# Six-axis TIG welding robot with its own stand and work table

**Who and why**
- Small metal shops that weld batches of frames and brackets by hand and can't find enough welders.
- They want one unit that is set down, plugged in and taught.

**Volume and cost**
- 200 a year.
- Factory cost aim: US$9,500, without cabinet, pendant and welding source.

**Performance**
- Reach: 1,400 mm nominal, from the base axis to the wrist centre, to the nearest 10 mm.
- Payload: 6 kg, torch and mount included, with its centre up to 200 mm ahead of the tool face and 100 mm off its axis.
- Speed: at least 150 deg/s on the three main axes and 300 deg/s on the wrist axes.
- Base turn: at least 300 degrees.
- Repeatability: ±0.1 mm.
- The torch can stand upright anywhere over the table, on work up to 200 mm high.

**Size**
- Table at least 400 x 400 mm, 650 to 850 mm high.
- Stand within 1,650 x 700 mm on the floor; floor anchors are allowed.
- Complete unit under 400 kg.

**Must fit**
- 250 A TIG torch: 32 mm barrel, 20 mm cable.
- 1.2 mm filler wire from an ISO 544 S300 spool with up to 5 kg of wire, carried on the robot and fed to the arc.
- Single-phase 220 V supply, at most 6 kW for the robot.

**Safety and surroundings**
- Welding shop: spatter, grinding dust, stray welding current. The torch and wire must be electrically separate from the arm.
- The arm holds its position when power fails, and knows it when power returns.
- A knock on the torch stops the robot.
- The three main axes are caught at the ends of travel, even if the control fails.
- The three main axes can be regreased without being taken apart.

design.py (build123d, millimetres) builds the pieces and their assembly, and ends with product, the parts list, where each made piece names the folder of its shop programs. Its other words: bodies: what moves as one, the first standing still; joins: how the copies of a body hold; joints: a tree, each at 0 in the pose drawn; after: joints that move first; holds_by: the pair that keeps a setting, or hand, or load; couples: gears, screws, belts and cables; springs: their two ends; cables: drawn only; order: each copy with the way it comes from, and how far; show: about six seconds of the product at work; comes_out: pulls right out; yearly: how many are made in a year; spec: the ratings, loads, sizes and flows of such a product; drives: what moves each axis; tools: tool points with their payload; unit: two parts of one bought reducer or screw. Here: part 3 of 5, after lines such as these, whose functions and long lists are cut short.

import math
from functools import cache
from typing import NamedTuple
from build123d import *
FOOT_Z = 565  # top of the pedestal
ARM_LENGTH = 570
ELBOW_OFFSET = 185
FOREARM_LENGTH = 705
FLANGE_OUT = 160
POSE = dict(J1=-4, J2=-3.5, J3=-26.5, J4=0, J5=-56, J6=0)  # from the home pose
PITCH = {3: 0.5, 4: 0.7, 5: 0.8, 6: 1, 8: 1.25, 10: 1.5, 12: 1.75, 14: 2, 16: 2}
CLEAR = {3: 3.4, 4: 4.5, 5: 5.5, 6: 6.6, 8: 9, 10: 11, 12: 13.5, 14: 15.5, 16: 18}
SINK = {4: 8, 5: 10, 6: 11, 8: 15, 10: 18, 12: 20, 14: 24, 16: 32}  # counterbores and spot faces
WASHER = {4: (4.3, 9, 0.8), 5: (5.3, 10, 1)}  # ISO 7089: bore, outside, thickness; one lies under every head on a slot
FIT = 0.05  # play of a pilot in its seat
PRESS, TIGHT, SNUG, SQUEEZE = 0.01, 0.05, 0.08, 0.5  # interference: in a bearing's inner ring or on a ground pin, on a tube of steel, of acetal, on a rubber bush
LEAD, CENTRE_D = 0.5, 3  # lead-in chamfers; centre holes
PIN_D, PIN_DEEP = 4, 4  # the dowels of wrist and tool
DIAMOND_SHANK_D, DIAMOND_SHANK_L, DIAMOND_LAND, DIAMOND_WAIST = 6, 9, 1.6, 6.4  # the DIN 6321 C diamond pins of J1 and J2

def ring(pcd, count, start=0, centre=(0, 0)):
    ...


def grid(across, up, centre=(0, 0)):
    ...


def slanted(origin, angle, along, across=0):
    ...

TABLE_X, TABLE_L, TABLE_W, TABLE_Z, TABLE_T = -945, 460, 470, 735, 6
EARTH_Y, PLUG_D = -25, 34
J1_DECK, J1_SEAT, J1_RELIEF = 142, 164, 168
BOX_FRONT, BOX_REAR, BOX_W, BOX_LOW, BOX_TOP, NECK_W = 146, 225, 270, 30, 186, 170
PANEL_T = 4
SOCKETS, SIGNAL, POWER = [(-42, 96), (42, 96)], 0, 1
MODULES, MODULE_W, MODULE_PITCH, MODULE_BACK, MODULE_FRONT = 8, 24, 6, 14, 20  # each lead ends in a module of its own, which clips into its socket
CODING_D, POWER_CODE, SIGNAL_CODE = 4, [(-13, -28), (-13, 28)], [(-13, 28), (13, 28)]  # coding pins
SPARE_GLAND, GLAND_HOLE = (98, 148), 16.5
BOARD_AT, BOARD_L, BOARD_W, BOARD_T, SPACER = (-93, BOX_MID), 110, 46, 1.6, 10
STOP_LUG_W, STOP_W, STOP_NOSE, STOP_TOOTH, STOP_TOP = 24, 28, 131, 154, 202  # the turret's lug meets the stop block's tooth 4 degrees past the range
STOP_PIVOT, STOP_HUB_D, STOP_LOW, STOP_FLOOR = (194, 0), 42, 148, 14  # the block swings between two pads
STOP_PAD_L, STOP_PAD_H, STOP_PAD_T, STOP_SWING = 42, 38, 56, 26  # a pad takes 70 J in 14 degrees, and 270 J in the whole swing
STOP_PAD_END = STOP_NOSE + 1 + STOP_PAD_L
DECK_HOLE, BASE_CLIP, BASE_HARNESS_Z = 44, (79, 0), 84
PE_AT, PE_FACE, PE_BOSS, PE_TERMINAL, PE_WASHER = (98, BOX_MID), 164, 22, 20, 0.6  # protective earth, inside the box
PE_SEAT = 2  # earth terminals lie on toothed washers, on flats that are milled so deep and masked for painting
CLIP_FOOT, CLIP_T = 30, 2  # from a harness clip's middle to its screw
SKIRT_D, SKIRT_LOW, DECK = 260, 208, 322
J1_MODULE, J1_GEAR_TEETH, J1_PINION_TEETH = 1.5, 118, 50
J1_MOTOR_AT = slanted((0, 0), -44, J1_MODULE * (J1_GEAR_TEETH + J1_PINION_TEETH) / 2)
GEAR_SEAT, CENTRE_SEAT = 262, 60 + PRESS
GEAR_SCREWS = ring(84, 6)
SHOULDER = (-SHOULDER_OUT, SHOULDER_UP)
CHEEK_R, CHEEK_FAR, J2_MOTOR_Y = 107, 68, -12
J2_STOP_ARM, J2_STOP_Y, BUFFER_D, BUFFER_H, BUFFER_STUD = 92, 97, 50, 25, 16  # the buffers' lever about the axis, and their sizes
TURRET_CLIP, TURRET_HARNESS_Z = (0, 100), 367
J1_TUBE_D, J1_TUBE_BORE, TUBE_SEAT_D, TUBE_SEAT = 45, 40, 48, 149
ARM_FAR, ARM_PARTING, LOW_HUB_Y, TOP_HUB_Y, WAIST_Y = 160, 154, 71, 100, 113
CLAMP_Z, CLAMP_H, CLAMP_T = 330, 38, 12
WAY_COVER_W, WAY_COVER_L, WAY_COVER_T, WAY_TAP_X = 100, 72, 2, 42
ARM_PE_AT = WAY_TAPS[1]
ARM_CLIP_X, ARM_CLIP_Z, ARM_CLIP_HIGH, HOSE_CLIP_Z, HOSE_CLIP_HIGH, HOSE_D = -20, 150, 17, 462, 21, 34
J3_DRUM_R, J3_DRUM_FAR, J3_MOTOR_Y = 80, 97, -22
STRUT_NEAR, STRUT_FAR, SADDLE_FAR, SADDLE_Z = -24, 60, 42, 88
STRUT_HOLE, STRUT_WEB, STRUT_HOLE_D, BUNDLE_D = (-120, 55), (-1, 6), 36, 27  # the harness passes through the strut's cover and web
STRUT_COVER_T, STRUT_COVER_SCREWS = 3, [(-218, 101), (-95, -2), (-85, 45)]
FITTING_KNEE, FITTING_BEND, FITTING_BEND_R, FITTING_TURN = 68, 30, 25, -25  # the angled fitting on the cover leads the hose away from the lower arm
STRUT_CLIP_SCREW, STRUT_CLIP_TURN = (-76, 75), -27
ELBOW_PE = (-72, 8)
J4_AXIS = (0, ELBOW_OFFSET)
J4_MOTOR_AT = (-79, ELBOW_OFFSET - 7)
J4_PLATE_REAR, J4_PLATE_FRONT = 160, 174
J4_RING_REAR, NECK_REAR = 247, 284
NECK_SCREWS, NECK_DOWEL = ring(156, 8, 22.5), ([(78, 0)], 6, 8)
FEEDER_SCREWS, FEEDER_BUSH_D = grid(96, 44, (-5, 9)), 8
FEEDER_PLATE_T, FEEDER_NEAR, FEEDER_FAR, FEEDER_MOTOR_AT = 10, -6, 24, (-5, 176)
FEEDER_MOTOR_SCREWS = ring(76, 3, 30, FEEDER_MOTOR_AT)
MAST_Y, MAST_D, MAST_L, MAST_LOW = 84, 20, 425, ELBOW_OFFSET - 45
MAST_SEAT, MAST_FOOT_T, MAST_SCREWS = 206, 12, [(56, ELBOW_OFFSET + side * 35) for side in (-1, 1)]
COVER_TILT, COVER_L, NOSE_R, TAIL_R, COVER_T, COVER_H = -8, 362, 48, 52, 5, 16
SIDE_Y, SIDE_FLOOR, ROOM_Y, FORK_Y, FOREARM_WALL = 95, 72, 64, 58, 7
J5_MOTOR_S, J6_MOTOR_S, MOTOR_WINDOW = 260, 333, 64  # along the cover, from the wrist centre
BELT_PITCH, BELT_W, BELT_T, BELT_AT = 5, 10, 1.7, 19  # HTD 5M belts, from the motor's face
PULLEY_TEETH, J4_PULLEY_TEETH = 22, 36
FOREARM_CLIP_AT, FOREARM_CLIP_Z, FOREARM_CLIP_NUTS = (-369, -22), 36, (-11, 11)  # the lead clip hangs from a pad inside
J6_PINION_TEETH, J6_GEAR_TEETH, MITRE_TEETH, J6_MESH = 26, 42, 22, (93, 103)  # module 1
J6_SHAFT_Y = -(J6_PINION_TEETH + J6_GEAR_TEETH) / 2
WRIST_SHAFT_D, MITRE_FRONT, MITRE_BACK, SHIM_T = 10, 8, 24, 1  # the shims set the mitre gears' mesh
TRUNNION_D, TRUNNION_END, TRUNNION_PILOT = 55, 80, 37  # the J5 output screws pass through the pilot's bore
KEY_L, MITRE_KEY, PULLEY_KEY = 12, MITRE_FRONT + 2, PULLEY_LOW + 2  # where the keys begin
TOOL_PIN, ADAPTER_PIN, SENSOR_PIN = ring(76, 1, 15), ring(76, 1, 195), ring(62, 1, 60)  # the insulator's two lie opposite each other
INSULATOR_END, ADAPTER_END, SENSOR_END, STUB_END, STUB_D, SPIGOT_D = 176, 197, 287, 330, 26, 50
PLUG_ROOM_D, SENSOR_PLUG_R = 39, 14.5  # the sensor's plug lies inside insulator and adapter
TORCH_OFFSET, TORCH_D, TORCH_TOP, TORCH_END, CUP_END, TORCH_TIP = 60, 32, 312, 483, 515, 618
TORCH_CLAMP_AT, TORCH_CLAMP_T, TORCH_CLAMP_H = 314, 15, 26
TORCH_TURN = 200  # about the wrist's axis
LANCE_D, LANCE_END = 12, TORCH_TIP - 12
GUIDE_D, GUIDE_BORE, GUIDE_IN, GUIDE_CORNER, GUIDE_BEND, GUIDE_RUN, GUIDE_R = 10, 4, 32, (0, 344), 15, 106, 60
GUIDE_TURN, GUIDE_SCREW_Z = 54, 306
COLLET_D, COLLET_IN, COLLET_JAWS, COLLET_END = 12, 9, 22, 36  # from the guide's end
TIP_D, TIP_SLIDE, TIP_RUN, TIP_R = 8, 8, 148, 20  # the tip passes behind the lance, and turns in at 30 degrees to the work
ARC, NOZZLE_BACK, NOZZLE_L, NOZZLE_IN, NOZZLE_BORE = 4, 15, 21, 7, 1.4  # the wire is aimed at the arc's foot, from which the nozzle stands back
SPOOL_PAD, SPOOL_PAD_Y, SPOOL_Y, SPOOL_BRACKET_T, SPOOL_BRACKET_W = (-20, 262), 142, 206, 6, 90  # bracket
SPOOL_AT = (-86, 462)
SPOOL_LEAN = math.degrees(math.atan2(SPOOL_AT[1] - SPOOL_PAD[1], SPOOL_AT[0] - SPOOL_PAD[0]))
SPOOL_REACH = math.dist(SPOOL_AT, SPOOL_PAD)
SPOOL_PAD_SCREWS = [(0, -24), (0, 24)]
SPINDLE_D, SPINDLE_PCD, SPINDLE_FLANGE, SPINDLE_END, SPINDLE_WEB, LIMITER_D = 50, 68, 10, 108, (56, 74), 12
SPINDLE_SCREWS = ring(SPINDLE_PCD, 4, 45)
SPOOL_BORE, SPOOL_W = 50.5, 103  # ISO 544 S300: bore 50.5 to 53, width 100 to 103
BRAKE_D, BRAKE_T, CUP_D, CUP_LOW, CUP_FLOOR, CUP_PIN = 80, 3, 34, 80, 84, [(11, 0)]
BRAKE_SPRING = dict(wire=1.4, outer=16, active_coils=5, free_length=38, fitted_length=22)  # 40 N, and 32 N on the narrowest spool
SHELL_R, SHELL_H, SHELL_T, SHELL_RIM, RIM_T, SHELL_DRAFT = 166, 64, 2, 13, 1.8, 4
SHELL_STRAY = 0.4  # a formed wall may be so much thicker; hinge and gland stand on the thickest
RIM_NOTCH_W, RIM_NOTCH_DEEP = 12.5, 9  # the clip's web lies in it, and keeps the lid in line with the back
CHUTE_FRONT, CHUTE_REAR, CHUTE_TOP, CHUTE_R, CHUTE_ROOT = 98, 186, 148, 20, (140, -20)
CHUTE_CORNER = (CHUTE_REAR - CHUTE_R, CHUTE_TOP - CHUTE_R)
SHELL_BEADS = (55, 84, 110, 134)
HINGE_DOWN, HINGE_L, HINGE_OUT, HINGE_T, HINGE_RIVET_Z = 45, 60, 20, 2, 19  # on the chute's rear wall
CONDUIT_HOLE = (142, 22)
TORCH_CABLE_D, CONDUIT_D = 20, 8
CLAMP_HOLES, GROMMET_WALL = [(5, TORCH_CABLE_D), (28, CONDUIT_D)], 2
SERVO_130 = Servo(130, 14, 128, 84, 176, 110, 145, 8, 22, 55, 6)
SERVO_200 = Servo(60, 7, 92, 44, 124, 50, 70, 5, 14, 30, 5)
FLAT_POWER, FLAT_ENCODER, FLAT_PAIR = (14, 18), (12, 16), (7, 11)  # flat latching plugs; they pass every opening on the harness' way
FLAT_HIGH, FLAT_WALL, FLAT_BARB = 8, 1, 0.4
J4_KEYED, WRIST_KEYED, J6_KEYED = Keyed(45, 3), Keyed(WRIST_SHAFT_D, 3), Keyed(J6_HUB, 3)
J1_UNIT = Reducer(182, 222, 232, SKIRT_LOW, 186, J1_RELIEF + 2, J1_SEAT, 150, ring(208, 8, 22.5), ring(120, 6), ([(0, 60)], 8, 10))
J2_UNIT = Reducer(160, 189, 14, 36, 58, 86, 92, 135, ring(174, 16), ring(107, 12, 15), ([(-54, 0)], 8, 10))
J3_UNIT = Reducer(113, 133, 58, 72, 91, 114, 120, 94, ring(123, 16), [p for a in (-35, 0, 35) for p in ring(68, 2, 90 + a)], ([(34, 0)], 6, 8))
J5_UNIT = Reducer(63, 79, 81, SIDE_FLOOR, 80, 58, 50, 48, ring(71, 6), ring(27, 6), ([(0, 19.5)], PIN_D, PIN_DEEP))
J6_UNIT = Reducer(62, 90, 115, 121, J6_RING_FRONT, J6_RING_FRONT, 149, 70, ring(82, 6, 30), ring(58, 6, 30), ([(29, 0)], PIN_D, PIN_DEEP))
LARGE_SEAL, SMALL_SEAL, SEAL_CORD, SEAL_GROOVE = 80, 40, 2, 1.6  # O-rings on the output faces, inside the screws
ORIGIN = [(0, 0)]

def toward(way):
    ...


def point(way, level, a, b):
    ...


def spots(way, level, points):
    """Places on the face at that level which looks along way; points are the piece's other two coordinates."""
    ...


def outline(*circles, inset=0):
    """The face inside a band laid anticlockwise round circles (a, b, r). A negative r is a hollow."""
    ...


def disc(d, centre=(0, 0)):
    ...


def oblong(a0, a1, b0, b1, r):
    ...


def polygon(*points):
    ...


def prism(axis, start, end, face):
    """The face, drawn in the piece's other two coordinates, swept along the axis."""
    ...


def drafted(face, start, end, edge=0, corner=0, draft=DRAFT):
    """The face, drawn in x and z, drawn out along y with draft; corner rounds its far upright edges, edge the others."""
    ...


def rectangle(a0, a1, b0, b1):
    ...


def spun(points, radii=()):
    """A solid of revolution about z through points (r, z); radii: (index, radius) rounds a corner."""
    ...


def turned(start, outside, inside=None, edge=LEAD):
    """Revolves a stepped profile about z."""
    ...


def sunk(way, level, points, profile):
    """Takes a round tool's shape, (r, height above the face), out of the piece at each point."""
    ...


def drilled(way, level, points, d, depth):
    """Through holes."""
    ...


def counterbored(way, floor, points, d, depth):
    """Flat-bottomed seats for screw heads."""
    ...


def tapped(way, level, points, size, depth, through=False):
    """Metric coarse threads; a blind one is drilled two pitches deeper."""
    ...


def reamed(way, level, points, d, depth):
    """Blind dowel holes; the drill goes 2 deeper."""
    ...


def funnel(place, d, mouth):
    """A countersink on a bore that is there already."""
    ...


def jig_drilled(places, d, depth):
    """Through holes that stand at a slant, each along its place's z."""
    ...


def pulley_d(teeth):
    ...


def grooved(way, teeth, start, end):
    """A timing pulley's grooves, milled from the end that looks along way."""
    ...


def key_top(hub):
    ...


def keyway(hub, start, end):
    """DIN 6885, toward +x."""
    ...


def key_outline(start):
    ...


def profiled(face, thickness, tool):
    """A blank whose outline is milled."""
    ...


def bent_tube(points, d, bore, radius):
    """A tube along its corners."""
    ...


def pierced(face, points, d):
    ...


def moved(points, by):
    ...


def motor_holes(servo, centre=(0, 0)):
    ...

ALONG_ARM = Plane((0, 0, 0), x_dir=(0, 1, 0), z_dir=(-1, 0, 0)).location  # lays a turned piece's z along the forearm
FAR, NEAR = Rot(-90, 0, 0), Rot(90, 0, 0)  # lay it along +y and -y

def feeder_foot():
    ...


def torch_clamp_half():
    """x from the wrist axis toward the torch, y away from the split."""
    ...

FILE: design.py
def make_torch_clamp_cap():
    with BuildPart() as cap:
        drilled("+Y", TORCH_CLAMP_H, torch_clamp_half(), CLEAR[5], TORCH_CLAMP_H - 0.5)
    return cap.part


GUIDE_END = Pos(point("Y", 0, *GUIDE_CORNER)) * Rot(0, GUIDE_BEND, 0) * Pos(0, 0, GUIDE_RUN)
TIP_MOUTH = GUIDE_END * Pos(0, 0, TIP_SLIDE) * Rot(180, 0, 0)


def tip_path():
    """The guide tip's corners, in the wire guide's frame, and the arc's foot, at which its last leg points."""
    corner = (GUIDE_END * Pos(0, 0, TIP_RUN)).position
    arc = point("Z", TORCH_TIP + ARC, *slanted((0, 0), -GUIDE_TURN, TORCH_OFFSET))
    return [TIP_MOUTH.position, corner, arc + (corner - arc).normalized() * (NOZZLE_BACK + NOZZLE_L)], arc


def nozzle_place():
    (*_, end), arc = tip_path()
    return Plane(end, z_dir=arc - end).location


def make_wire_guide():
    with BuildPart() as guide:
        bent_tube([(0, 0, STUB_END - GUIDE_IN), tuple(point("Y", 0, *GUIDE_CORNER)), tuple(GUIDE_END.position)], GUIDE_D, GUIDE_BORE, GUIDE_R)
        drilled("+Y", GUIDE_D / 2, [(0, GUIDE_SCREW_Z)], 2.5, 3.5)  # for the set screw's dog point
    return guide.part


def make_guide_tip():
    """With the collet's nut slack, it slides to set the wire's height, and swivels to set it sideways."""
    with BuildPart() as tip:
        bent_tube([tuple(corner) for corner in tip_path()[0]], TIP_D, GUIDE_BORE, TIP_R)
        funnel(TIP_MOUTH, GUIDE_BORE, TIP_D - 0.6)  # leads the wire in
    return tip.part


# ================================================================ wire spool
BRACKET_BEND = dict(at=32, angle=45, radius=8, tail=20, head=48)


def make_spool_bracket():
    """x from the turret's pad to the spindle, z out from the pad."""
    t, b = SPOOL_BRACKET_T, BRACKET_BEND
    rise = SPOOL_Y - SPOOL_PAD_Y - t
    with BuildPart() as bracket:
        with BuildLine(Plane.XZ) as middle:
            FilletPolyline((-b["tail"], t / 2), (b["at"], t / 2), (b["at"] + rise / math.tan(math.radians(b["angle"])), rise + t / 2), (SPOOL_REACH + b["head"], rise + t / 2), radius=b["radius"] + t / 2)
        with BuildSketch(Plane.YZ.offset(-b["tail"])):
            with Locations((0, t / 2)):
                Rectangle(SPOOL_BRACKET_W, t)
        sweep(path=middle.line)
        sunk("+Z", t, SPOOL_PAD_SCREWS, [(CLEAR[10] / 2, 0), (CLEAR[10] / 2, -t)])
        sunk("+Z", rise + t, moved(SPINDLE_SCREWS, (SPOOL_REACH, 0)), [(CLEAR[8] / 2, 0), (CLEAR[8] / 2, -t)])
    return bracket.part


def make_spindle():  # for an ISO 544 S300 spool
    back, front = SPINDLE_WEB
    with BuildPart() as spindle:
        turned(0, [(90, SPINDLE_FLANGE), (SPINDLE_D, SPINDLE_END)], edge=3)
        counterbored("-Z", back, ORIGIN, 30, back)
        tapped("-Z", 0, SPINDLE_SCREWS, 8, SPINDLE_FLANGE, through=True)
        counterbored("+Z", front, ORIGIN, CUP_D + 0.5, SPINDLE_END - front)
        tapped("+Z", front, ORIGIN, 8, front - back, through=True)
        reamed("+Z", front, CUP_PIN, PIN_D, 6)
    return spindle.part


def make_spool_washer():
    """Its cup slides in the spindle, on a pin that keeps it from turning, and holds the brake's spring."""
    felt = SPINDLE_FLANGE + SPOOL_W + BRAKE_T
    with BuildPart() as washer:
        turned(CUP_LOW, [(CUP_D, felt), (BRAKE_D - 1, felt + 3)])
        counterbored("+Z", CUP_FLOOR, ORIGIN, CUP_D - 6, felt + 3 - CUP_FLOOR)
        drilled("+Z", CUP_FLOOR, ORIGIN, CLEAR[8], CUP_FLOOR - CUP_LOW)
        drilled("+Z", CUP_FLOOR, CUP_PIN, CLEAR[4], CUP_FLOOR - CUP_LOW)
    return washer.part


def make_brake_spring():
    outer, wire = BRAKE_SPRING["outer"], BRAKE_SPRING["wire"]
    with BuildPart() as spring:
        extrude(pierced(disc(outer), ORIGIN, outer - 2 * wire), BRAKE_SPRING["fitted_length"], dir=(0, 0, 1))
    return spring.part


# In the cover's back half: the hinge's foot on the rear wall, the two rivets in its leaf, and the gland on the chute's top
CHUTE_FACING = math.degrees(math.atan2(CHUTE_ROOT[0] - CHUTE_CORNER[0], CHUTE_CORNER[1] - CHUTE_ROOT[1]))
HINGE_FOOT = Pos(*CHUTE_CORNER) * Rot(0, 0, CHUTE_FACING) * Pos(CHUTE_R, -HINGE_DOWN)
LEAF_RIVETS = [Rot(0, -SHELL_DRAFT, 0) * Pos(0, side * HINGE_L / 3, HINGE_RIVET_Z) * Rot(0, 90, 0) for side in (-1, 1)]
CHUTE_GLAND = Pos(CONDUIT_HOLE[0], CHUTE_TOP) * Rot(SHELL_DRAFT, 0, 0) * Pos(0, 0, CONDUIT_HOLE[1]) * FAR


def shell_dome(wall, lid):
    """The dome of a spool cover half, on z = 0; with wall, the room under it. The lid is the back's mirror image, with beads."""
    high = SHELL_H - wall
    chute = outline(*((*corner, CHUTE_R) for corner in (CHUTE_ROOT, CHUTE_CORNER, (CHUTE_FRONT + CHUTE_R, CHUTE_CORNER[1]), (70, 0))), inset=wall)
    with BuildPart() as dome:
        extrude(disc(2 * (SHELL_R - wall)), high, dir=(0, 0, 1), taper=SHELL_DRAFT)
        fillet(dome.faces().sort_by(Axis.Z)[-1].edges(), 14 - wall)
        add(Rot(-90, 0, 0) * drafted(chute, 0, 16 - high, 10 - wall, draft=SHELL_DRAFT))
        fillet(dome.edges(Select.NEW).filter_by(lambda e: e.bounding_box().max.Z > 1), 4 + wall)
        if lid:
            with Locations((0, 0, SHELL_H - 8)):
                for r in SHELL_BEADS:
                    Torus(r, 10.5 - wall)
    return dome.solid().mirror(Plane.YZ) if lid else dome.solid()


def rim_notch(inset=0):
    """The rim's edge is x = 0."""
    r = RIM_NOTCH_W / 2
    return outline((r - RIM_NOTCH_DEEP, 0, r), (-1, 0, r), inset=inset)


def shell_rim(lid):
    circles = [(0, 0, SHELL_R + SHELL_RIM), (*CHUTE_CORNER, CHUTE_R + SHELL_RIM), (CHUTE_FRONT - 2, CHUTE_TOP + SHELL_RIM + 14, -14)]
    notch = Rot(0, 0, 0 if lid else 180) * Pos(SHELL_R + SHELL_RIM, 0) * rim_notch()
    return outline(*([(-a, b, r) for a, b, r in circles[::-1]] if lid else circles)).cut(notch).face()


def shell_half(half, lid):
    profiled(shell_rim(lid), RIM_T, 12)
    add(shell_dome(0, lid))
    fillet(half.faces().filter_by(Plane.XY).group_by(Axis.Z)[1][0].inner_wires()[0].edges(), 2)
    add(shell_dome(SHELL_T, lid), mode=Mode.SUBTRACT)


def make_spool_cover_back():
    with BuildPart() as back:
        shell_half(back, lid=False)
        drilled("+Z", SHELL_H, ring(SPINDLE_PCD, 4, 45 + SPOOL_LEAN), LIMITER_D + 0.25, SHELL_T)
        jig_drilled([CHUTE_GLAND], GLAND_HOLE, SHELL_T + 1)
        jig_drilled([HINGE_FOOT * rivet for rivet in LEAF_RIVETS], 4.1, SHELL_T + 1)
    return back.part


def make_spool_cover_lid():
    with BuildPart() as lid:
        shell_half(lid, lid=True)
        drilled("+Z", SHELL_H, ORIGIN, 25, SHELL_T)
        drilled("+Z", SHELL_H, ring(76, 2), 10, SHELL_T)
        jig_drilled([Rot(0, 180, 0) * HINGE_FOOT * Rot(180, 0, 0) * rivet for rivet in LEAF_RIVETS], 4.1, SHELL_T + 1)
    return lid.part


# ================================================================ bought units
def thread(size, place, depth, male=False, pitch=None):
    return {"male": male, "d": size, "pitch": pitch or PITCH[size], "from": list(place.position), "to": list((place * Pos(0, 0, -depth)).position)}


def plain_holes(way, level, points, d, depth):
    sunk(way, level, points, [(d / 2, 0), (d / 2, -depth)])


def rod(d, start, end, centre=(0, 0), axis="Z"):
    return prism(axis, start, end, disc(d, centre))


HEADS = {3: (5.5, 3, 2.5), 4: (7, 4, 3), 5: (8.5, 5, 4), 6: (10, 6, 5), 8: (13, 8, 6), 10: (16, 10, 8), 12: (18, 12, 10), 14: (21, 14, 12), 16: (24, 16, 14)}
BUTTONS = {3: (5.7, 1.65, 2), 4: (7.6, 2.2, 2.5), 5: (9.5, 2.75, 3), 10: (17.5, 5.5, 6)}


@cache
def make_screw(standard, size, length):
    tip = [(0, -length), (size / 2 - 0.12 * min(size, 5), -length), (size / 2, 0.12 * min(size, 5) - length), (size / 2, 0)]
    if standard == "ISO4028":
        tip = [(0, -length), (0.3 * size, -length), (0.3 * size, 1.5 - length), (0.4 * size, 1.5 - length), (size / 2, 2 - length), (size / 2, 0)]
    if standard == "ISO4762":
        d, top, key = HEADS[size]
        head, deep = [(d / 2, 0), (d / 2, 0.9 * top), (0.44 * d, top), (0, top)], 0.55 * top
    elif standard == "ISO7380":
        d, top, key = BUTTONS[size]
        head, deep = [(d / 2, 0), (d / 2, 0.15 * top), (0.42 * d, 0.6 * top), (0.28 * d, top), (0, top)], 0.6 * top
    else:
        head, top, key, deep = [(0, 0)], 0, size / 2, 0.39 * size
    with BuildPart() as screw:
        add(spun(tip + head))
        if standard != "ROD":
            with BuildSketch(Plane.XY.offset(top)):
                RegularPolygon(key / 2, 6, major_radius=False)
            extrude(amount=-deep, mode=Mode.SUBTRACT)
    return screw.part


def make_ring(bore, outside, width, edge=0.3):
    """A bearing's ring, a seal, a cap, a washer or a spacer."""
    with BuildPart() as piece:
        turned(0, [(outside, width)], [(bore, width)], edge)
    return piece.part


def make_washer(size):
    return make_ring(*WASHER[size], 0)


def make_nut(size, flats, high, collar=0):
    with BuildPart() as nut:
        with BuildSketch():
            RegularPolygon(flats / 2, 6, major_radius=False)
        extrude(amount=high)
        add(rod(flats - 1, 0, high + collar))
        plain_holes("+Z", high + collar, ORIGIN, size, high + collar)
    return nut.part


def make_gland():
    """M16; the wall's face is z = 0."""
    with BuildPart() as gland:
        add(make_nut(CONDUIT_D, 19, 3.5))
        add(spun([(0, -8), (8, -8), (8, 0), (7.6, 0), (7.6, 5.5), (10.6, 5.5), (10.6, 25), (0, 25)], [(6, 4)]))
        plain_holes("+Z", 25, ORIGIN, CONDUIT_D, 33)
    return gland.part


def make_rivet(d, grip):
    head = [(0.875 * d, 0), (0.6 * d, 0.42 * d), (0, 0.6 * d)]
    with BuildPart() as rivet:
        add(spun([(r, -grip - z) for r, z in head[::-1]] + [(d / 2, -grip), (d / 2, 0)] + head))
    return rivet.part


def make_key():
    top = key_top(WRIST_KEYED)
    with BuildPart() as key:
        add(prism("X", top - WRIST_KEYED.key, top, key_outline(0)))
    return key.part


def make_stop_buffer():
    with BuildPart() as buffer:
        add(spun([(0, -BUFFER_STUD), (5, -BUFFER_STUD), (5, 0), (BUFFER_D / 2, 0), (BUFFER_D / 2, BUFFER_H), (0, BUFFER_H)], [(4, 2)]))
    return buffer.part


def make_stop_pad():
    with BuildPart() as pad:
        extrude(oblong(-STOP_PAD_L, 0, -STOP_PAD_T / 2, STOP_PAD_T / 2, 6), STOP_PAD_H, dir=(0, 0, 1))
    return pad.part


def bearing_rings(bore, outside, width):
    split, balls = (bore + share * (outside - bore) for share in (0.32, 0.65))  # the row of balls is drawn as a ridge on the inner ring
    with BuildPart() as inner:
        turned(0, [(split, 0.3 * width), (balls, 0.7 * width), (split, width)], [(bore, width)], 0.3)
    with BuildPart() as outer:
        turned(0, [(outside, width)], [(split + 0.6, 0.3 * width - 0.02), (balls + FIT, 0.7 * width + 0.02), (split + 0.6, width)], 0.3)
    return inner.part, outer.part


def make_o_ring(bore):
    with BuildPart() as piece:
        Torus((bore + SEAL_CORD) / 2, SEAL_CORD / 2)
    return piece.part


POWER_SOCKET, SIGNAL_SOCKET = (68, 26, 18), (152, 18, 14)  # on the 130 frame: behind the flange, thread, height


def flat_spigot(size):
    """A flat plug's socket, on z = 0: it has a ramp at each end for the plug's latches, and a keyway in one side."""
    w, l = (side / 2 - FLAT_WALL for side in size)
    end = [(l, 0), (l, 1.5), (l + FLAT_BARB, 1.5), (l, 5)]
    return prism("X", -w, w, polygon(*end, *((-y, z) for y, z in end[::-1]))) - prism("Z", 0, 5, rectangle(w - 1, w, 1, 2.5))


def make_flat_plug(size):
    w, l = (side / 2 for side in size)
    with BuildPart() as plug:
        extrude(oblong(-w, w, -l, l, 1), FLAT_HIGH, dir=(0, 0, 1))
        add(flat_spigot(size), mode=Mode.SUBTRACT)
    return plug.part


def flat_socket(servo, side):
    """Where a small motor's power (-1) or encoder (1) plug sits."""
    return Pos(side * 9, servo.cap / 2 + 1, -(servo.body + servo.length) / 2) * FAR


def make_stator(servo):
    """The flange's face is z = 0, the sockets look along +y."""
    half, notch = servo.frame / 2, servo.pcd / 2 / math.sqrt(2) - HEADS[servo.screw][0] / 2 - 1
    with BuildPart() as motor:
        extrude(oblong(-half, half, -half, half, max(servo.frame / 12, 6)), servo.body, dir=(0, 0, -1))
        with PolarLocations(0, 4):
            add(prism("Z", -servo.body, -servo.flange, oblong(notch, half + 9, notch, half + 9, servo.screw * 0.8)), mode=Mode.SUBTRACT)
            for k in (-2, -1, 0, 1, 2):  # cooling grooves
                add(prism("Z", -servo.body * 0.68, -servo.flange - 4, rectangle(half - 1.2, half + 1, k * notch / 3 - notch / 14, k * notch / 3 + notch / 14)), mode=Mode.SUBTRACT)
            add(prism("Z", -servo.body * 0.73 - 1, -servo.body * 0.73, rectangle(half - 0.8, half + 1, -half, half)), mode=Mode.SUBTRACT)  # the brake's seam
        add(spun([(0, -servo.length), (servo.cap / 2, -servo.length), (servo.cap / 2, -servo.body), (0, -servo.body)], [(1, 4)]))  # encoder
        add(rod(servo.pilot - FIT, 0, 3))
        plain_holes("+Z", 0, motor_holes(servo), CLEAR[servo.screw], servo.flange)
        plain_holes("+Z", 3, ORIGIN, servo.shaft + 0.1, 43)
        if servo.frame > 100:
            add([rod(8, -servo.length, -servo.body - 5, flute) for flute in ring(servo.cap + 5, 12, 15)], mode=Mode.SUBTRACT)
            for (back, d, high), foot in ((POWER_SOCKET, half), (SIGNAL_SOCKET, servo.cap / 2)):
                add(prism("Y", foot - 8, foot + 4, oblong(-d / 2 - 5, d / 2 + 5, -back - d / 2 - 5, -back + d / 2 + 5, 3)))
                add(rod(d, foot, foot + 4 + high, (0, -back), "Y"))
        else:
            for side, (w, l) in ((-1, FLAT_POWER), (1, FLAT_ENCODER)):
                with Locations(flat_socket(servo, side)):
                    add([prism("Z", -10, 0, oblong(-w / 2, w / 2, -l / 2, l / 2, 1)), flat_spigot((w, l))])
    return motor.part


def socket_place(socket, foot):
    return Plane((0, foot + 4 + socket[2], -socket[0]), x_dir=(1, 0, 0), z_dir=(0, 1, 0)).location


POWER_PLACE, SIGNAL_PLACE = socket_place(POWER_SOCKET, SERVO_130.frame / 2), socket_place(SIGNAL_SOCKET, SERVO_130.cap / 2)


def make_motor_plug(d):
    """An angled circular plug; its lead leaves along +x."""
    with BuildPart() as plug:
        add(spun([(0, 0), (d / 2, 0), (d / 2, -10), (d / 2 + 4, -10), (d / 2 + 4, 6), (d / 2 + 1, 8), (d / 2 + 1, d + 14), (0, d + 14)], [(6, d / 3)]))
        add(rod(d - 4, 0, d + 8, (0, d / 2 + 11), "X"))
    return plug.part


def make_rotor(servo, end_screw=0):
    with BuildPart() as rotor:
        turned(-40, [(servo.shaft, servo.out)])
        add(prism("Z", 7, servo.out - 3, rectangle(0, key_top(servo), -servo.key / 2, servo.key / 2)))
        if end_screw:
            plain_holes("+Z", servo.out, ORIGIN, end_screw, 20)
    return rotor.part


def unit_levels(unit):
    s = math.copysign(1, unit.face - unit.rear)
    return s, *sorted((unit.seat, unit.top), key=lambda v: s * v)


def make_reducer_case(unit, size, threaded=False):
    s, a, b = unit_levels(unit)
    pilot, inside = (unit.pilot - FIT) / 2, unit.output / 2 + 0.2
    nose = [(pilot, b), (pilot, unit.nose - s * LEAD), (pilot - LEAD, unit.nose)] * (unit.nose != b)
    race = [(inside, b - 2 * s), (inside + 1.5, b - 2 * s), (inside + 1.5, a + 2 * s), (min(inside, pilot - 3), a + 2 * s), (min(inside, pilot - 3), unit.rear)]
    with BuildPart() as case:
        add(spun([(pilot - LEAD, unit.rear), (pilot, unit.rear + s * LEAD), (pilot, a), (unit.flange / 2, a), (unit.flange / 2, b), *nose, (inside, unit.nose), *race]))
        plain_holes("+Z", max(a, b), unit.case_screws, size if threaded else CLEAR[size], abs(b - a))
    return case.part


def output_way(unit):
    return "+Z" if unit.face > unit.rear else "-Z"


def make_reducer_output(unit, size, depth, bore, seal=0, cam=None):
    s, a, b = unit_levels(unit)
    r = (unit.output - FIT) / 2
    with BuildPart() as output:
        add(spun([(bore / 2, a + 2.05 * s), (r + 1.5, a + 2.05 * s), (r + 1.5, b - 2.05 * s), (r, b - 2.05 * s), (r, unit.face - s * LEAD), (r - LEAD, unit.face), (bore / 2, unit.face)]))
        plain_holes(output_way(unit), unit.face, unit.output_screws, size, depth)
        if unit.dowel:
            plain_holes(output_way(unit), unit.face, unit.dowel[0], unit.dowel[1] + 0.03, unit.dowel[2] + 1)
        if cam:
            add(rod(cam[0] + 0.1, cam[1] - 0.05, cam[2] + 0.05), mode=Mode.SUBTRACT)
        if seal:
            add(spun([(seal / 2 - 0.2, unit.face), (seal / 2 + 2.5, unit.face), (seal / 2 + 2.5, unit.face - SEAL_GROOVE * s), (seal / 2 - 0.2, unit.face - SEAL_GROOVE * s)]), mode=Mode.SUBTRACT)
    return output.part


def make_j1_input():
    with BuildPart() as sleeve:
        turned(190, [(64, GEAR_SEAT - 17), (98, GEAR_SEAT - 3), (64 - FIT, GEAR_SEAT + 2)], [(50, GEAR_SEAT + 2)])
        plain_holes("+Z", GEAR_SEAT - 3, GEAR_SCREWS, 6, 14)
    return sleeve.part


def make_input_gear(servo, motor_face, sleeve, stem, end, size, seat):
    """Sits on the motor's shaft, and is drawn onto it by one screw."""
    shaft_end = motor_face + servo.out
    with BuildPart() as gear:
        turned(motor_face + 6, [(sleeve, shaft_end + 6), (stem, end)], [(servo.shaft, shaft_end), (CLEAR[size], seat)] + [(SINK[size], end)] * (end > seat))
        keyway(servo, motor_face + 6, shaft_end - 1)
    return gear.part


J4_CAM, J5_CAM, J6_CAM = (70, 230, 246), (30, 64, 72), (44, 126, 136)  # the wave generators' bearings: diameter, from, to


def make_wave_generator(start, steps, bore, hub, key, end_screw=0):
    """steps: (diameter, up to z); key: where its key begins and ends."""
    end = steps[-1][1]
    with BuildPart() as shaft:
        turned(start, steps, [(bore, end)])
        add(prism("Z", *key, rectangle(hub.shaft / 2 - 1, key_top(hub), -hub.key / 2, hub.key / 2)))
        if end_screw:
            plain_holes("+Z", end, ORIGIN, end_screw, 12)
    return shaft.part


def round_cam(d, cam):
    return [(d, cam[1]), (cam[0], cam[2])]


def make_motor_pulley():
    """Drawn from the motor's face, with two flanges."""
    low, high, tip = BELT_AT - 1.5, BELT_AT + BELT_W + 1.5, pulley_d(PULLEY_TEETH)
    with BuildPart() as pulley:
        turned(6.5, [(28, low - 1.5), (tip + 5, low), (tip, high), (tip + 5, high + 1.5)], [(SERVO_200.shaft, high + 1.5)], 0.3)
        grooved("+Z", PULLEY_TEETH, low, high)
        keyway(SERVO_200, 6.5, high + 1.5)
        plain_holes("+X", 14, [(0, 11.5)], 4, 6)
    return pulley.part


def make_belt(span, teeth):
    """From the driven pulley, at the origin, to the motor's along +x."""
    wheels = (0, 0, pulley_d(teeth) / 2), (span, 0, pulley_d(PULLEY_TEETH) / 2)  # its back only, without teeth
    with BuildPart() as belt:
        extrude((outline(*wheels, inset=-BELT_T) - outline(*wheels)).face(), BELT_W, dir=(0, 0, 1))
    return belt.part


def make_mitre_gear():
    """Module 1; the apex of its pitch cone is the origin."""
    r, k = MITRE_TEETH / 2, math.sqrt(0.5)
    pitch, angle = r / k, math.radians(20)
    involute = lambda t: math.tan(t) - t
    half = lambda p: ((math.pi / 2 - 0.1) / 2 / pitch + involute(angle) - involute(math.acos(min(pitch * math.cos(angle) / p, 1)))) / k
    flank = [(p * k / (2 * r - p * k), math.degrees(half(p))) for p in (pitch - 1.25, pitch - 0.3, pitch + 0.4, pitch + 1)]
    section = lambda z: Pos(0, 0, z) * polygon(*(slanted((0, 0), 360 * n / MITRE_TEETH + s * a, z * slope) for n in range(MITRE_TEETH) for s in (-1, 1) for slope, a in flank[::-s]))
    with BuildPart() as gear:
        loft([section(6), section(15)], ruled=True)
        add(spun([(0, MITRE_FRONT), (7, MITRE_FRONT), (8.5, 6.5), (2 * r - 9.5, 9.5), (7, 2 * r - 7), (0, 2 * r - 7)]), mode=Mode.INTERSECT)
        add(rod(18, 12.5, MITRE_BACK - SHIM_T))
        plain_holes("+Z", MITRE_BACK, ORIGIN, WRIST_SHAFT_D, MITRE_BACK)
        keyway(WRIST_KEYED, 0, MITRE_BACK)
        plain_holes("+Y", 9, [(0, 18)], 4, 5)
    return gear.part


def make_socket(code):
    """10B bulkhead housing with its module frame, coding pins and locking levers; the plate's face is z = 0."""
    with BuildPart() as socket:
        extrude(pierced(oblong(-21.5, 21.5, -46.5, 46.5, 4), grid(32, 83), CLEAR[4]), 4, dir=(0, 0, 1))
        add([prism("Z", 4, 29, oblong(-20, 20, -36, 36, 5)), prism("Z", -MODULE_BACK, 0, oblong(-17, 17, -32, 32, 2))])
        add(prism("Z", -MODULE_BACK, MODULE_FRONT, polygon(*grid(MODULE_W, MODULES * MODULE_PITCH))), mode=Mode.SUBTRACT)
        add([rod(CODING_D, 29, 39, pin) for pin in code])
        for side in (-1, 1):
            add(prism("X", -10, 10, outline((side * 39, 16, 5), (side * 47, 38, 3))))
    return socket.part


def make_module():
    with BuildPart() as module:
        add(prism("Z", -MODULE_BACK, MODULE_FRONT, polygon(*grid(MODULE_W - 0.1, MODULE_PITCH - 0.6))))
    return module.part


def make_hood(code):
    with BuildPart() as hood:
        loft([Pos(0, 0, z) * oblong(-21, 21, -h, h, 6) for z, h in ((29, 36.5), (40, 36.5), (96, 24))], ruled=True)
        with BuildSketch(Plane.XY.offset(96)):
            RegularPolygon(15, 6, major_radius=False)
        extrude(amount=8)
        add(spun([(0, 104), (14, 104), (14, 122), (0, 122)], [(2, 6)]))  # cable gland
        plain_holes("-Z", 29, code, CODING_D + 0.5, 11)
    return hood.part


FITTING_END = Pos(0, -FITTING_BEND_R, FITTING_KNEE) * Rot(FITTING_BEND, 0, 0) * Pos(0, FITTING_BEND_R, 0)


def make_hose_fitting():
    """Drawn along the elbow's y; its flange lies on the strut's cover."""
    bore = BUNDLE_D + 2
    with BuildPart() as fitting:
        turned(STRUT_FAR - 9, [(STRUT_HOLE_D, STRUT_FAR + STRUT_COVER_T), (HOSE_D + 10, FITTING_KNEE)], [(bore, FITTING_KNEE)])
        revolve(Pos(0, 0, FITTING_KNEE) * pierced(disc(HOSE_D + 6), ORIGIN, bore), Axis((0, -FITTING_BEND_R, FITTING_KNEE), (1, 0, 0)), FITTING_BEND)
    return fitting.part


def make_strut_bush():
    """Slit, so that it goes round the leads, which it grips."""
    near, far = STRUT_WEB
    with BuildPart() as bush:
        turned(near - 3, [(STRUT_HOLE_D + 7, near), (STRUT_HOLE_D + SQUEEZE, far + 2)], [(BUNDLE_D, far + 2)])
        add(prism("Z", near - 3, far + 2, rectangle(0, STRUT_HOLE_D, -0.25, 0.25)), mode=Mode.SUBTRACT)
    return bush.part


SENSOR_SOCKET = Rot(0, 0, 180 - TORCH_TURN) * Pos(SENSOR_PLUG_R, 0, ADAPTER_END - 14) * Rot(180, 0, 0)
GUIDE_SCREW = Rot(0, 0, GUIDE_TURN) * spots("+Y", STUB_D / 2, [(0, GUIDE_SCREW_Z)])[0]

def make_sensor():
    with BuildPart() as sensor:
        shape = [(SPIGOT_D / 2 - 0.025, ADAPTER_END - 14), (SPIGOT_D / 2 - 0.025, ADAPTER_END), (37, ADAPTER_END), (38, 214), (42, 218), (43, 260), (20, SENSOR_END), (STUB_D / 2, SENSOR_END), (STUB_D / 2, STUB_END)]
        add(spun([(10.5, ADAPTER_END - 14), *shape, (GUIDE_D / 2 + 0.02, STUB_END), (GUIDE_D / 2 + 0.02, STUB_END - GUIDE_IN), (GUIDE_BORE / 2, STUB_END - GUIDE_IN), (GUIDE_BORE / 2, 262), (5, 250), (10.5, 250)], [(6, 8)]))
        with PolarLocations(0, 12, 15):
            add(prism("Z", 222, 254, rectangle(41, 45, -1.5, 1.5)), mode=Mode.SUBTRACT)  # grooves between its boot's ribs
        add([prism("Y", -47, -38, oblong(-9, 9, 222, 250, 2)), *(rod(4.5, -48.5, -47, (0, z), "Y") for z in (227, 245))])  # its switch's cover, with two screws
        add(SENSOR_SOCKET * flat_spigot(FLAT_PAIR))
        add(GUIDE_SCREW * rod(4, -10, 1), mode=Mode.SUBTRACT)
        plain_holes("+Y", STUB_D / 2, [(0, TORCH_CLAMP_AT + TORCH_CLAMP_T / 2)], PIN_D + 0.03, PIN_DEEP + 1)
        plain_holes("-Z", ADAPTER_END, [slanted((0, 0), -TORCH_TURN, *SENSOR_PIN[0])], PIN_D + 0.03, PIN_DEEP + 1)
    return sensor.part


def make_guide_collet():
    """A union, screwed over the guide's end, which is z = 0; the nut's cone closes its four jaws on the guide tip."""
    r, bore = COLLET_D / 2, (TIP_D + FIT) / 2
    with BuildPart() as collet:
        add(Pos(0, 0, -COLLET_IN) * make_nut(GUIDE_D, COLLET_D + 2, COLLET_IN))
        add(spun([(bore, 0), (r, 0), (r, COLLET_END - 5), (r - 1.2, COLLET_END), (bore - 0.04, COLLET_END), (bore - 0.04, COLLET_JAWS + 2), (bore, COLLET_JAWS)]))
        with PolarLocations(0, 4):
            add(prism("Z", COLLET_JAWS, COLLET_END, rectangle(0, COLLET_D, -0.4, 0.4)), mode=Mode.SUBTRACT)
    return collet.part


def make_collet_nut():
    r, start = COLLET_D / 2, COLLET_JAWS + 2
    with BuildPart() as nut:
        add(Pos(0, 0, start) * make_nut(TIP_D + 0.5, COLLET_D + 2, COLLET_END - start))
        add(spun([(0, start), (r, start), (r, COLLET_END - 5), (r - 1.2, COLLET_END), (0, COLLET_END)]), mode=Mode.SUBTRACT)
    return nut.part


def make_wire_nozzle():
    """Of copper, screwed over the guide tip's end; a cone of 30 degrees, wider than the tip's bore, leads the wire in."""
    r, mouth = TIP_D / 2, GUIDE_BORE / 2 + 0.5
    cone = (mouth - NOZZLE_BORE / 2) / math.tan(math.radians(15))
    with BuildPart() as nozzle:
        add(spun([(mouth, 0), (r, 0), (r, -NOZZLE_IN), (r + 1, -NOZZLE_IN), (r + 1, 4), (2, NOZZLE_L), (NOZZLE_BORE / 2, NOZZLE_L), (NOZZLE_BORE / 2, cone)]))
    return nozzle.part


def make_torch_body():
    """Its collar rests on the clamp, and sets the tungsten's height."""
    r = TORCH_D / 2
    with BuildPart() as torch:
        add(spun([(0, TORCH_TOP), (r + 2, TORCH_TOP), (r + 2, TORCH_CLAMP_AT), (r, TORCH_CLAMP_AT), (r, 428), (r - 1.5, 428), (r - 1.5, 438), (r, 438), (r, TORCH_END), (0, TORCH_END)]))
        plain_holes("+Z", TORCH_END, ORIGIN, 12, TORCH_END - TORCH_TOP)
    return torch.part


BOOT_TOP = (30, 4, 162)


def make_torch_boot():
    x, y, z = BOOT_TOP
    with BuildPart() as boot:
        loft([Pos(f * x, f * y, level) * disc(d) for f, level, d in ((1, z, 25), (0.5, 235, 30), (0.1, TORCH_TOP - 22, 40), (0, TORCH_TOP, 36))])
        loft([Pos(x, y, z) * disc(8), Pos(0, 0, TORCH_TOP) * disc(8)], mode=Mode.SUBTRACT)
    return boot.part


def make_gas_cup():
    with BuildPart() as cup:
        add(spun([(0, TORCH_END), (12, TORCH_END), (12, CUP_END - 10), (8, CUP_END), (0, CUP_END)]))
        plain_holes("+Z", CUP_END, ORIGIN, LANCE_D - 3, CUP_END - TORCH_END)
    return cup.part


def make_torch_lance():
    r = LANCE_D / 2
    with BuildPart() as lance:
        add(spun([(r - 1.5, CUP_END), (r, CUP_END), (r, LANCE_END), (r - 1.5, LANCE_END)]))
        add([spun([(0, CUP_END), (1.2, CUP_END), (1.2, TORCH_TIP - 3), (0, TORCH_TIP)]), prism("Z", CUP_END, CUP_END + 10, rectangle(1 - r, r - 1, -1, 1))])  # the tungsten, on its collet
    return lance.part


FEEDER_Z, FEEDER_IN, FEEDER_OUT, FEEDER_KNOB = SADDLE_Z + FEEDER_PLATE_T, 80, -84, (9, 230)
FEEDER_SOCKET = spots("-X", FEEDER_MOTOR_AT[0] - 32, [(66, FEEDER_MOTOR_AT[1])])[0]


def make_feeder_body():
    """In the elbow's frame; the wire runs along the J4 axis."""
    with BuildPart() as feeder:
        add(prism("Z", FEEDER_Z, FEEDER_Z + 6, pierced(feeder_foot(), FEEDER_SCREWS, FEEDER_BUSH_D)))
        add(prism("Y", FEEDER_NEAR, FEEDER_FAR, outline((-48, FEEDER_Z + 12, 10), (38, FEEDER_Z + 12, 10), (56, 150, 14), (48, 224, 16), (-66, 238, 6), (-66, 200, 6))))
        for roll in grid(38, 36, (-5, ELBOW_OFFSET)):
            add([rod(32, FEEDER_NEAR - 11, FEEDER_NEAR, roll, "Y"), rod(14, FEEDER_NEAR - 17, FEEDER_NEAR - 11, roll, "Y")])
        add([rod(18, FEEDER_OUT, -60, J4_AXIS, "X"), rod(16, 55, FEEDER_IN, J4_AXIS, "X")])
        plain_holes("+Y", FEEDER_FAR, FEEDER_MOTOR_SCREWS, 5, 12)
        plain_holes("-X", -72, [FEEDER_KNOB], 8, 16)
    return feeder.part


def make_feeder_motor():
    with BuildPart() as motor:
        add(Pos(point("Y", 0, *FEEDER_MOTOR_AT)) * FAR * spun([(0, FEEDER_FAR), (45, FEEDER_FAR), (45, FEEDER_FAR + 6), (31, FEEDER_FAR + 6), (31, 86), (0, 86)], [(4, 6)]))
        plain_holes("+Y", FEEDER_FAR + 6, FEEDER_MOTOR_SCREWS, CLEAR[5], 6)
        with Locations(FEEDER_SOCKET):
            add([rod(15, -4, 0), flat_spigot(FLAT_PAIR)])
    return motor.part


def make_feeder_knob():
    with BuildPart() as knob:
        add(spun([(0, -14), (4, -14), (4, 0), (6, 0), (6, 10), (13, 10), (13, 70), (0, 70)], [(6, 3)]))
    return knob.part


def make_feeder_bush():
    with BuildPart() as bush:
        turned(-12, [(FEEDER_BUSH_D - 0.2, 0), (13, 2)], [(6.2, 2)], 0.2)
    return bush.part


def make_shell_clip():
    """As it sits, sprung open over both rims of the spool cover; their edge is x = 0."""
    with BuildPart() as clip:
        add(prism("Z", -5, 5, polygon((-9, -18), (6, -34), (6, 34), (-9, 18))))
        add(prism("Z", -RIM_T - FIT, RIM_T + FIT, rectangle(-10, FIT, -35, 35)), mode=Mode.SUBTRACT)
        add(prism("Z", -5, 5, rim_notch(0.15)))
    return clip.part


def make_hinge_leaf():
    """Cranked over the spool cover's rim; the wall's foot is x = 0, and the pin lies along y."""
    step, high, lean = HINGE_L / 4, RIM_T + 3.5, math.tan(math.radians(SHELL_DRAFT))
    top = HINGE_RIVET_Z + 8
    section = polygon((-high * lean, high), (HINGE_OUT + 1, high), (HINGE_OUT + 1, high + HINGE_T), (HINGE_T - (high + HINGE_T) * lean, high + HINGE_T), (HINGE_T - top * lean, top), (-top * lean, top))
    with BuildPart() as leaf:
        add(prism("Y", -HINGE_L / 2, HINGE_L / 2, section))
        for start in (-2 * step, 0):
            add([rod(8, start + 0.1, start + step - 0.1, (HINGE_OUT, 0), "Y"), prism("Y", start + 0.1, start + step - 0.1, rectangle(HINGE_OUT - 1, HINGE_OUT + 1, 0, high))])
        add([rivet * rod(4.1, -1, HINGE_T + 1) for rivet in LEAF_RIVETS], mode=Mode.SUBTRACT)
    return leaf.part


def make_earth_terminal():
    """Its lead leaves along +x."""
    with BuildPart() as terminal:
        extrude(pierced(outline((0, 0, 5), (10, 0, 2)), ORIGIN, 5.3), 1, dir=(0, 0, 1))
        add(rod(5, 9, PE_TERMINAL, (0, 2.6), "X"))
    return terminal.part


def make_spool():
    """S300, with its wire."""
    with BuildPart() as spool:
        add(spun([(SPOOL_BORE / 2, 0), (150, 0), (150, 5), (118, 5), (118, SPOOL_W - 5), (150, SPOOL_W - 5), (150, SPOOL_W), (SPOOL_BORE / 2, SPOOL_W)]))
    return spool.part


def make_grommet(bore):
    """Slit, so that it goes round its cable; the clamp squeezes it."""
    hole, half = bore + 2 * GROMMET_WALL, CLAMP_T / 2
    with BuildPart() as grommet:
        turned(-half - 2, [(hole + 4, -half), (hole + SQUEEZE, half), (hole + 4, half + 2)], [(bore, half + 2)])
        add(prism("Z", -CLAMP_T, CLAMP_T, rectangle(0, hole, -0.25, 0.25)), mode=Mode.SUBTRACT)
    return grommet.part


def make_deck_bush():
    with BuildPart() as bush:
        turned(J1_DECK - 5, [(DECK_HOLE + 8, J1_DECK - 2), (DECK_HOLE + SQUEEZE, TUBE_SEAT - 1)], [(J1_TUBE_BORE - 1, TUBE_SEAT - 1)])
    return bush.part


def make_harness_clip(bore, high, nuts=()):
    """A cushioned ring along y, which opens, on a stand-off foot. The foot has a hole for M6, or M4 press nuts at these places along y."""
    half, holes = 7 + max(nuts, default=0), [(CLIP_FOOT, y) for y in nuts or [0]]
    with BuildPart() as clip:
        add(prism("Z", 0, CLIP_T, oblong(-4, CLIP_FOOT + 7, -half, half, 3)))
        add([prism("Z", 0, high, rectangle(-CLIP_T, CLIP_T, -half, half)), rod(bore + 5, -half, half, (0, high), "Y"), *(rod(8, CLIP_T, CLIP_T + 4, (CLIP_FOOT, y)) for y in nuts)])
        add(rod(bore, -half, half, (0, high), "Y"), mode=Mode.SUBTRACT)
        plain_holes("-Z", 0, holes, 4 if nuts else CLEAR[6], CLIP_T + 4)
    return clip.part


def make_dowel(d, depth):
    return make_ring(0, d, 2 * depth, d / 10)


def make_diamond_pin(d, depth):
    """DIN 6321 C; its n6 shank is pressed into an H7 hole, up to the head. The head is relieved along x, toward the joint's axis, so that it only clocks what the pilot centres."""
    land, r, waist = DIAMOND_LAND / 2, d / 2, DIAMOND_WAIST / 2
    shoulder = math.sqrt(r**2 - land**2)
    with BuildPart() as pin:
        turned(-DIAMOND_SHANK_L, [(DIAMOND_SHANK_D + PRESS, 0), (d, depth)], edge=d / 10)  # its coned tip is drawn as a chamfer
        with BuildSketch() as reliefs:
            Polygon((waist, 0), (land, -shoulder), (r, -r), (d, 0), (r, r), (land, shoulder), align=None)
            mirror(about=Plane.YZ)
        extrude(reliefs.sketch, depth, dir=(0, 0, 1), mode=Mode.SUBTRACT)
    return pin.part


def make_earth_clamp():
    """The table's upper edge is the origin."""
    with BuildPart() as clamp:
        frame = outline((-24, 8, 8), (0, 12, -6), (0, -44, -6), (-26, -60, 9), (10, -68, 14), (18, -10, 14), (8, 36, 16), (-22, 34, 8))
        add(prism("Y", -9, 9, frame))
        plain_holes("+Z", -48, [(-22, 0)], 10, 30)
    return clamp.part


def make_welding_plug():
    with BuildPart() as plug:
        turned(0, [(26, 30), (PLUG_D, 85), (13, 110)], edge=2)
    return plug.part


def make_earth_screw():
    with BuildPart() as screw:
        add(spun([(0, -TABLE_T), (8, -TABLE_T), (8, -TABLE_T - 5), (5, -TABLE_T - 5), (5, -118), (0, -118)]))
        add(rod(5, -26, 26, (0, -112), "Y"))
    return screw.part


# ================================================================ where everything sits
BASE = Pos(0, 0, FOOT_Z)
TURRET = BASE * Rot(0, 0, POSE["J1"])
J2 = TURRET * Pos(SHOULDER[0], 0, SHOULDER[1])
ARM = J2 * Rot(0, POSE["J2"], 0)
ELBOW = ARM * Pos(0, 0, ARM_LENGTH) * Rot(0, POSE["J3"], 0)
FOREARM = ELBOW * Pos(0, 0, ELBOW_OFFSET) * Rot(POSE["J4"], 0, 0)
FORK = FOREARM * Pos(-FOREARM_LENGTH, 0, 0)
WRIST = FORK * Rot(0, POSE["J5"], 0)
J3_OUT = ARM * Pos(0, 0, ARM_LENGTH) * FAR
J4 = FOREARM * ALONG_ARM
J6 = WRIST * ALONG_ARM
TOOL = J6 * Rot(0, 0, TORCH_TURN)
TORCH = TOOL * Pos(TORCH_OFFSET, 0, 0)
TORCH_CLAMP, TORCH_CAP = TOOL * Pos(0, 0, TORCH_CLAMP_AT), TOOL * Pos(0, 0, TORCH_CLAMP_AT + TORCH_CLAMP_T) * Rot(180, 0, 0)
J6_SHAFT = J6 * Pos(J6_SHAFT_Y, 0, 0)
CROSS_SHAFT, J6_INPUT = WRIST * NEAR * Rot(0, 0, 180 / MITRE_TEETH), J6 * Rot(0, 0, 180 / J6_GEAR_TEETH)
CROSS_MITRE = CROSS_SHAFT * Pos(0, 0, -J6_SHAFT_Y)
GUIDE = TOOL * Rot(0, 0, GUIDE_TURN)
NOZZLE = GUIDE * nozzle_place()
COLLET = GUIDE * GUIDE_END

J1_LINE = math.degrees(math.atan2(J1_MOTOR_AT[1], J1_MOTOR_AT[0]))
J1_GEAR = TURRET * Rot(0, 0, J1_LINE)
J1_PINION = TURRET * Pos(*J1_MOTOR_AT) * Rot(0, 0, J1_LINE + 180 / J1_PINION_TEETH)
J1_MOTOR = TURRET * Pos(*J1_MOTOR_AT, DECK) * Rot(180, 0, 0)
J2_MOTOR = J2 * FAR * Pos(0, 0, J2_MOTOR_Y)
J3_INPUT = ELBOW * FAR * Rot(0, 0, 90)
J3_MOTOR = J3_INPUT * Pos(0, 0, J3_MOTOR_Y)
J4_MOTOR = ELBOW * Pos(0, *J4_MOTOR_AT) * ALONG_ARM * Pos(0, 0, J4_PLATE_REAR)
J4_PLATE = ELBOW * Plane.YZ.location * Pos(0, 0, -J4_PLATE_FRONT)
J4_SPAN = math.dist(J4_AXIS, J4_MOTOR_AT)
J4_BELT = J4 * Rot(0, 0, math.degrees(math.atan2(ELBOW_OFFSET - J4_MOTOR_AT[1], J4_MOTOR_AT[0]))) * Pos(0, 0, J4_PLATE_REAR + BELT_AT)
COVER_LINE = FORK * Rot(0, -COVER_TILT, 0)
J5_SIDE, J6_SIDE = COVER_LINE * FAR * Pos(0, 0, SIDE_FLOOR), COVER_LINE * NEAR * Pos(0, 0, SIDE_FLOOR)
J5_PLATE, J6_PLATE = J5_SIDE * Pos(J5_MOTOR_S, 0, 0), J6_SIDE * Pos(J6_MOTOR_S, 0, 0)
WRIST_PULLEYS = [FORK * FAR, CROSS_SHAFT]
KEYS = [J6_SHAFT * Pos(0, 0, MITRE_KEY), CROSS_MITRE * Pos(0, 0, MITRE_KEY), CROSS_SHAFT * Pos(0, 0, PULLEY_KEY)]
SHIMS = [mitre * Pos(0, 0, MITRE_BACK - SHIM_T) for mitre in (J6_SHAFT, CROSS_MITRE)] + [CROSS_SHAFT * Pos(0, 0, TRUNNION_END)]
J5_MOTOR, J6_MOTOR = J5_PLATE * Rot(0, 0, 180), J6_PLATE
WRIST_MOTORS = [J5_MOTOR, J6_MOTOR]
COVERS = [COVER_LINE * Rot(turn, 0, 0) * Pos(0, -SIDE_Y, 0) for turn in (180, 0)]
J4_COVER = J4_PLATE * Pos(0, 0, J4_PLATE_FRONT - J4_PLATE_REAR)
MAST_FOOT = ELBOW * Plane.YZ.location * Pos(0, 0, -MAST_SEAT)
MAST = ELBOW * Pos(MAST_FOOT_T + MAST_D / 2 - MAST_SEAT, MAST_Y, MAST_LOW)
OTHER_HALF = Pos(0, CLAMP_H, CLAMP_T) * Rot(180, 0, 0)
MAST_EYE = MAST * Pos(0, 0, MAST_L) * Plane.YZ.location * Pos(0, 0, -CLAMP_T / 2)
KNOB = spots("-X", -72, [FEEDER_KNOB])[0]
PANEL = BASE * Plane.YZ.location * Pos(0, 0, BOX_REAR)
PLUGS = [PANEL * Pos(*c, PANEL_T) for c in SOCKETS]
MODULE_PLACES = [[plug * Pos(0, MODULE_PITCH * (k - (MODULES - 1) / 2), 0) for k in range(MODULES)] for plug in PLUGS]
BOARD = PANEL * Pos(*BOARD_AT, PANEL_T - SPACER) * Rot(0, 180, 0)
PE = BASE * Plane((PE_FACE, *PE_AT), x_dir=(0, 0, -1), z_dir=(1, 0, 0)).location
ARM_PE = ARM * Plane(point("Y", ARM_FAR - PE_SEAT, *ARM_PE_AT), x_dir=(-1, 0, 0), z_dir=(0, 1, 0)).location
ELBOW_EARTH = ELBOW * Plane(point("Y", STRUT_NEAR - 1 + PE_SEAT, *ELBOW_PE), x_dir=(0, 0, 1), z_dir=(0, -1, 0)).location
EARTH_SEATS = [PE, ARM_PE, ELBOW_EARTH]
TERMINALS = [seat * Pos(0, 0, PE_WASHER) for seat in EARTH_SEATS]
STOP_HUB = BASE * Pos(*STOP_PIVOT, STOP_LOW)
STOP_PADS = [BASE * Pos(STOP_PAD_END, side * (STOP_W + STOP_PAD_T) / 2, STOP_LOW) for side in (-1, 1)]
LIFTS = [BASE * Rot(0, 0, turn) for turn in (0, 180)]
WAY_COVER = ARM * NEAR * Pos(0, 0, -ARM_FAR - WAY_COVER_T)
HOSE_CLAMP = ARM * Pos(0, ARM_FAR + WAY_COVER_T, CLAMP_Z - CLAMP_T / 2)
BRACKET = TURRET * Pos(SPOOL_PAD[0], SPOOL_PAD_Y, SPOOL_PAD[1]) * Rot(0, -SPOOL_LEAN, 0) * FAR
SPINDLE = BRACKET * Pos(SPOOL_REACH, 0, SPOOL_Y + SHELL_T - SPOOL_PAD_Y)
SHELL_BACK = TURRET * Pos(point("Y", SPOOL_Y + SHELL_H, *SPOOL_AT)) * NEAR
SHELL_LID = SHELL_BACK * Rot(0, 180, 0)
RIM_CLIP = SHELL_BACK * Rot(0, 0, 180) * Pos(SHELL_R + SHELL_RIM, 0, 0)
LEAVES = [SHELL_BACK * HINGE_FOOT * Pos(SHELL_STRAY, 0, 0) * Rot(turn, 0, 0) for turn in (0, 180)]
HINGE_PIN = LEAVES[0] * Pos(HINGE_OUT, 0, 0) * NEAR
RIVETS = [leaf * rivet * Pos(0, 0, HINGE_T) for leaf in LEAVES for rivet in LEAF_RIVETS]
SPRING_TOP = CUP_FLOOR + BRAKE_SPRING["fitted_length"]
GLANDS = [SHELL_BACK * CHUTE_GLAND * Pos(0, 0, SHELL_STRAY), PANEL * Pos(*SPARE_GLAND, PANEL_T)]
GLAND_NUTS = [gland * Pos(0, 0, -wall) * Rot(180, 0, 0) for gland, wall in zip(GLANDS, (SHELL_T + SHELL_STRAY, PANEL_T))]
CABLE_GROMMETS = [HOSE_CLAMP * Pos(CLAMP_HOLES[0][0], CLAMP_H / 2, CLAMP_T / 2), MAST_EYE * Pos(0, CLAMP_H / 2, CLAMP_T / 2)]
CONDUIT_GROMMET = HOSE_CLAMP * Pos(CLAMP_HOLES[1][0], CLAMP_H / 2, CLAMP_T / 2)
STRUT_COVER = ELBOW * NEAR * Pos(0, 0, -STRUT_FAR - STRUT_COVER_T)
BULKHEAD = ELBOW * Pos(point("Y", 0, *STRUT_HOLE)) * FAR * Rot(0, 0, FITTING_TURN)
CLIPS = [BASE * Plane((*BASE_CLIP, J1_DECK - 2), x_dir=(0, 1, 0), z_dir=(0, 0, -1)).location, TURRET * Pos(*TURRET_CLIP, DECK) * Rot(0, 0, 180)]
CLIPS += [ARM * Plane((ARM_CLIP_X, ARM_FAR, z), x_dir=(-1, 0, 0), z_dir=(0, 1, 0)).location for z in (ARM_CLIP_Z, HOSE_CLIP_Z)]
STRUT_CLIP = ELBOW * Pos(point("Y", STRUT_NEAR - 1, *STRUT_CLIP_SCREW)) * NEAR * Rot(0, 0, STRUT_CLIP_TURN) * Pos(-CLIP_FOOT, 0, 0)
FOREARM_CLIP = FOREARM * Plane((*FOREARM_CLIP_AT, FOREARM_CLIP_Z), x_dir=(0, -1, 0), z_dir=(0, 0, -1)).location
DIAMOND_PINS = [frame * Plane((*at, unit.face), x_dir=(*at, 0), z_dir=-toward(output_way(unit))).location for frame, unit in ((BASE, J1_UNIT), (ARM * FAR, J2_UNIT)) for at in unit.dowel[0]]
DOWELS = [frame * Pos(*dowel[0][0], level - dowel[2]) for frame, level, dowel in ((J3_OUT, J3_UNIT.face, J3_UNIT.dowel), (J4, NECK_REAR, NECK_DOWEL))]
PINS = [frame * Pos(*at[0], level - PIN_DEEP) for frame, level, at in (
    (WRIST * FAR, J5_UNIT.face, J5_UNIT.dowel[0]), (J6, J6_UNIT.face, J6_UNIT.dowel[0]), (J6, FLANGE_OUT, TOOL_PIN), (J6, INSULATOR_END, ADAPTER_PIN), (J6, ADAPTER_END, SENSOR_PIN),
    (TORCH_CLAMP * Pos(0, 0, TORCH_CLAMP_T / 2) * FAR, STUB_D / 2, ORIGIN))]
EARTH = Pos(TABLE_X + TABLE_L / 2, EARTH_Y, TABLE_Z)
FLOOR_PLUGS = [Plane((x, y, PLUG_D / 2), z_dir=way).location for x, y, way in ((-250, -440, (1, -1, 0)), (-300, 620, (-1, 2, 0)))]  # to the welding source
MOTOR_PLUGS = {J1_MOTOR: 180, J2_MOTOR: 0}.items()  # which way their leads leave
POWER_PLUGS = [motor * POWER_PLACE * Rot(0, 0, turn) for motor, turn in MOTOR_PLUGS]
SIGNAL_PLUGS = [motor * SIGNAL_PLACE * Rot(0, 0, turn) for motor, turn in MOTOR_PLUGS]
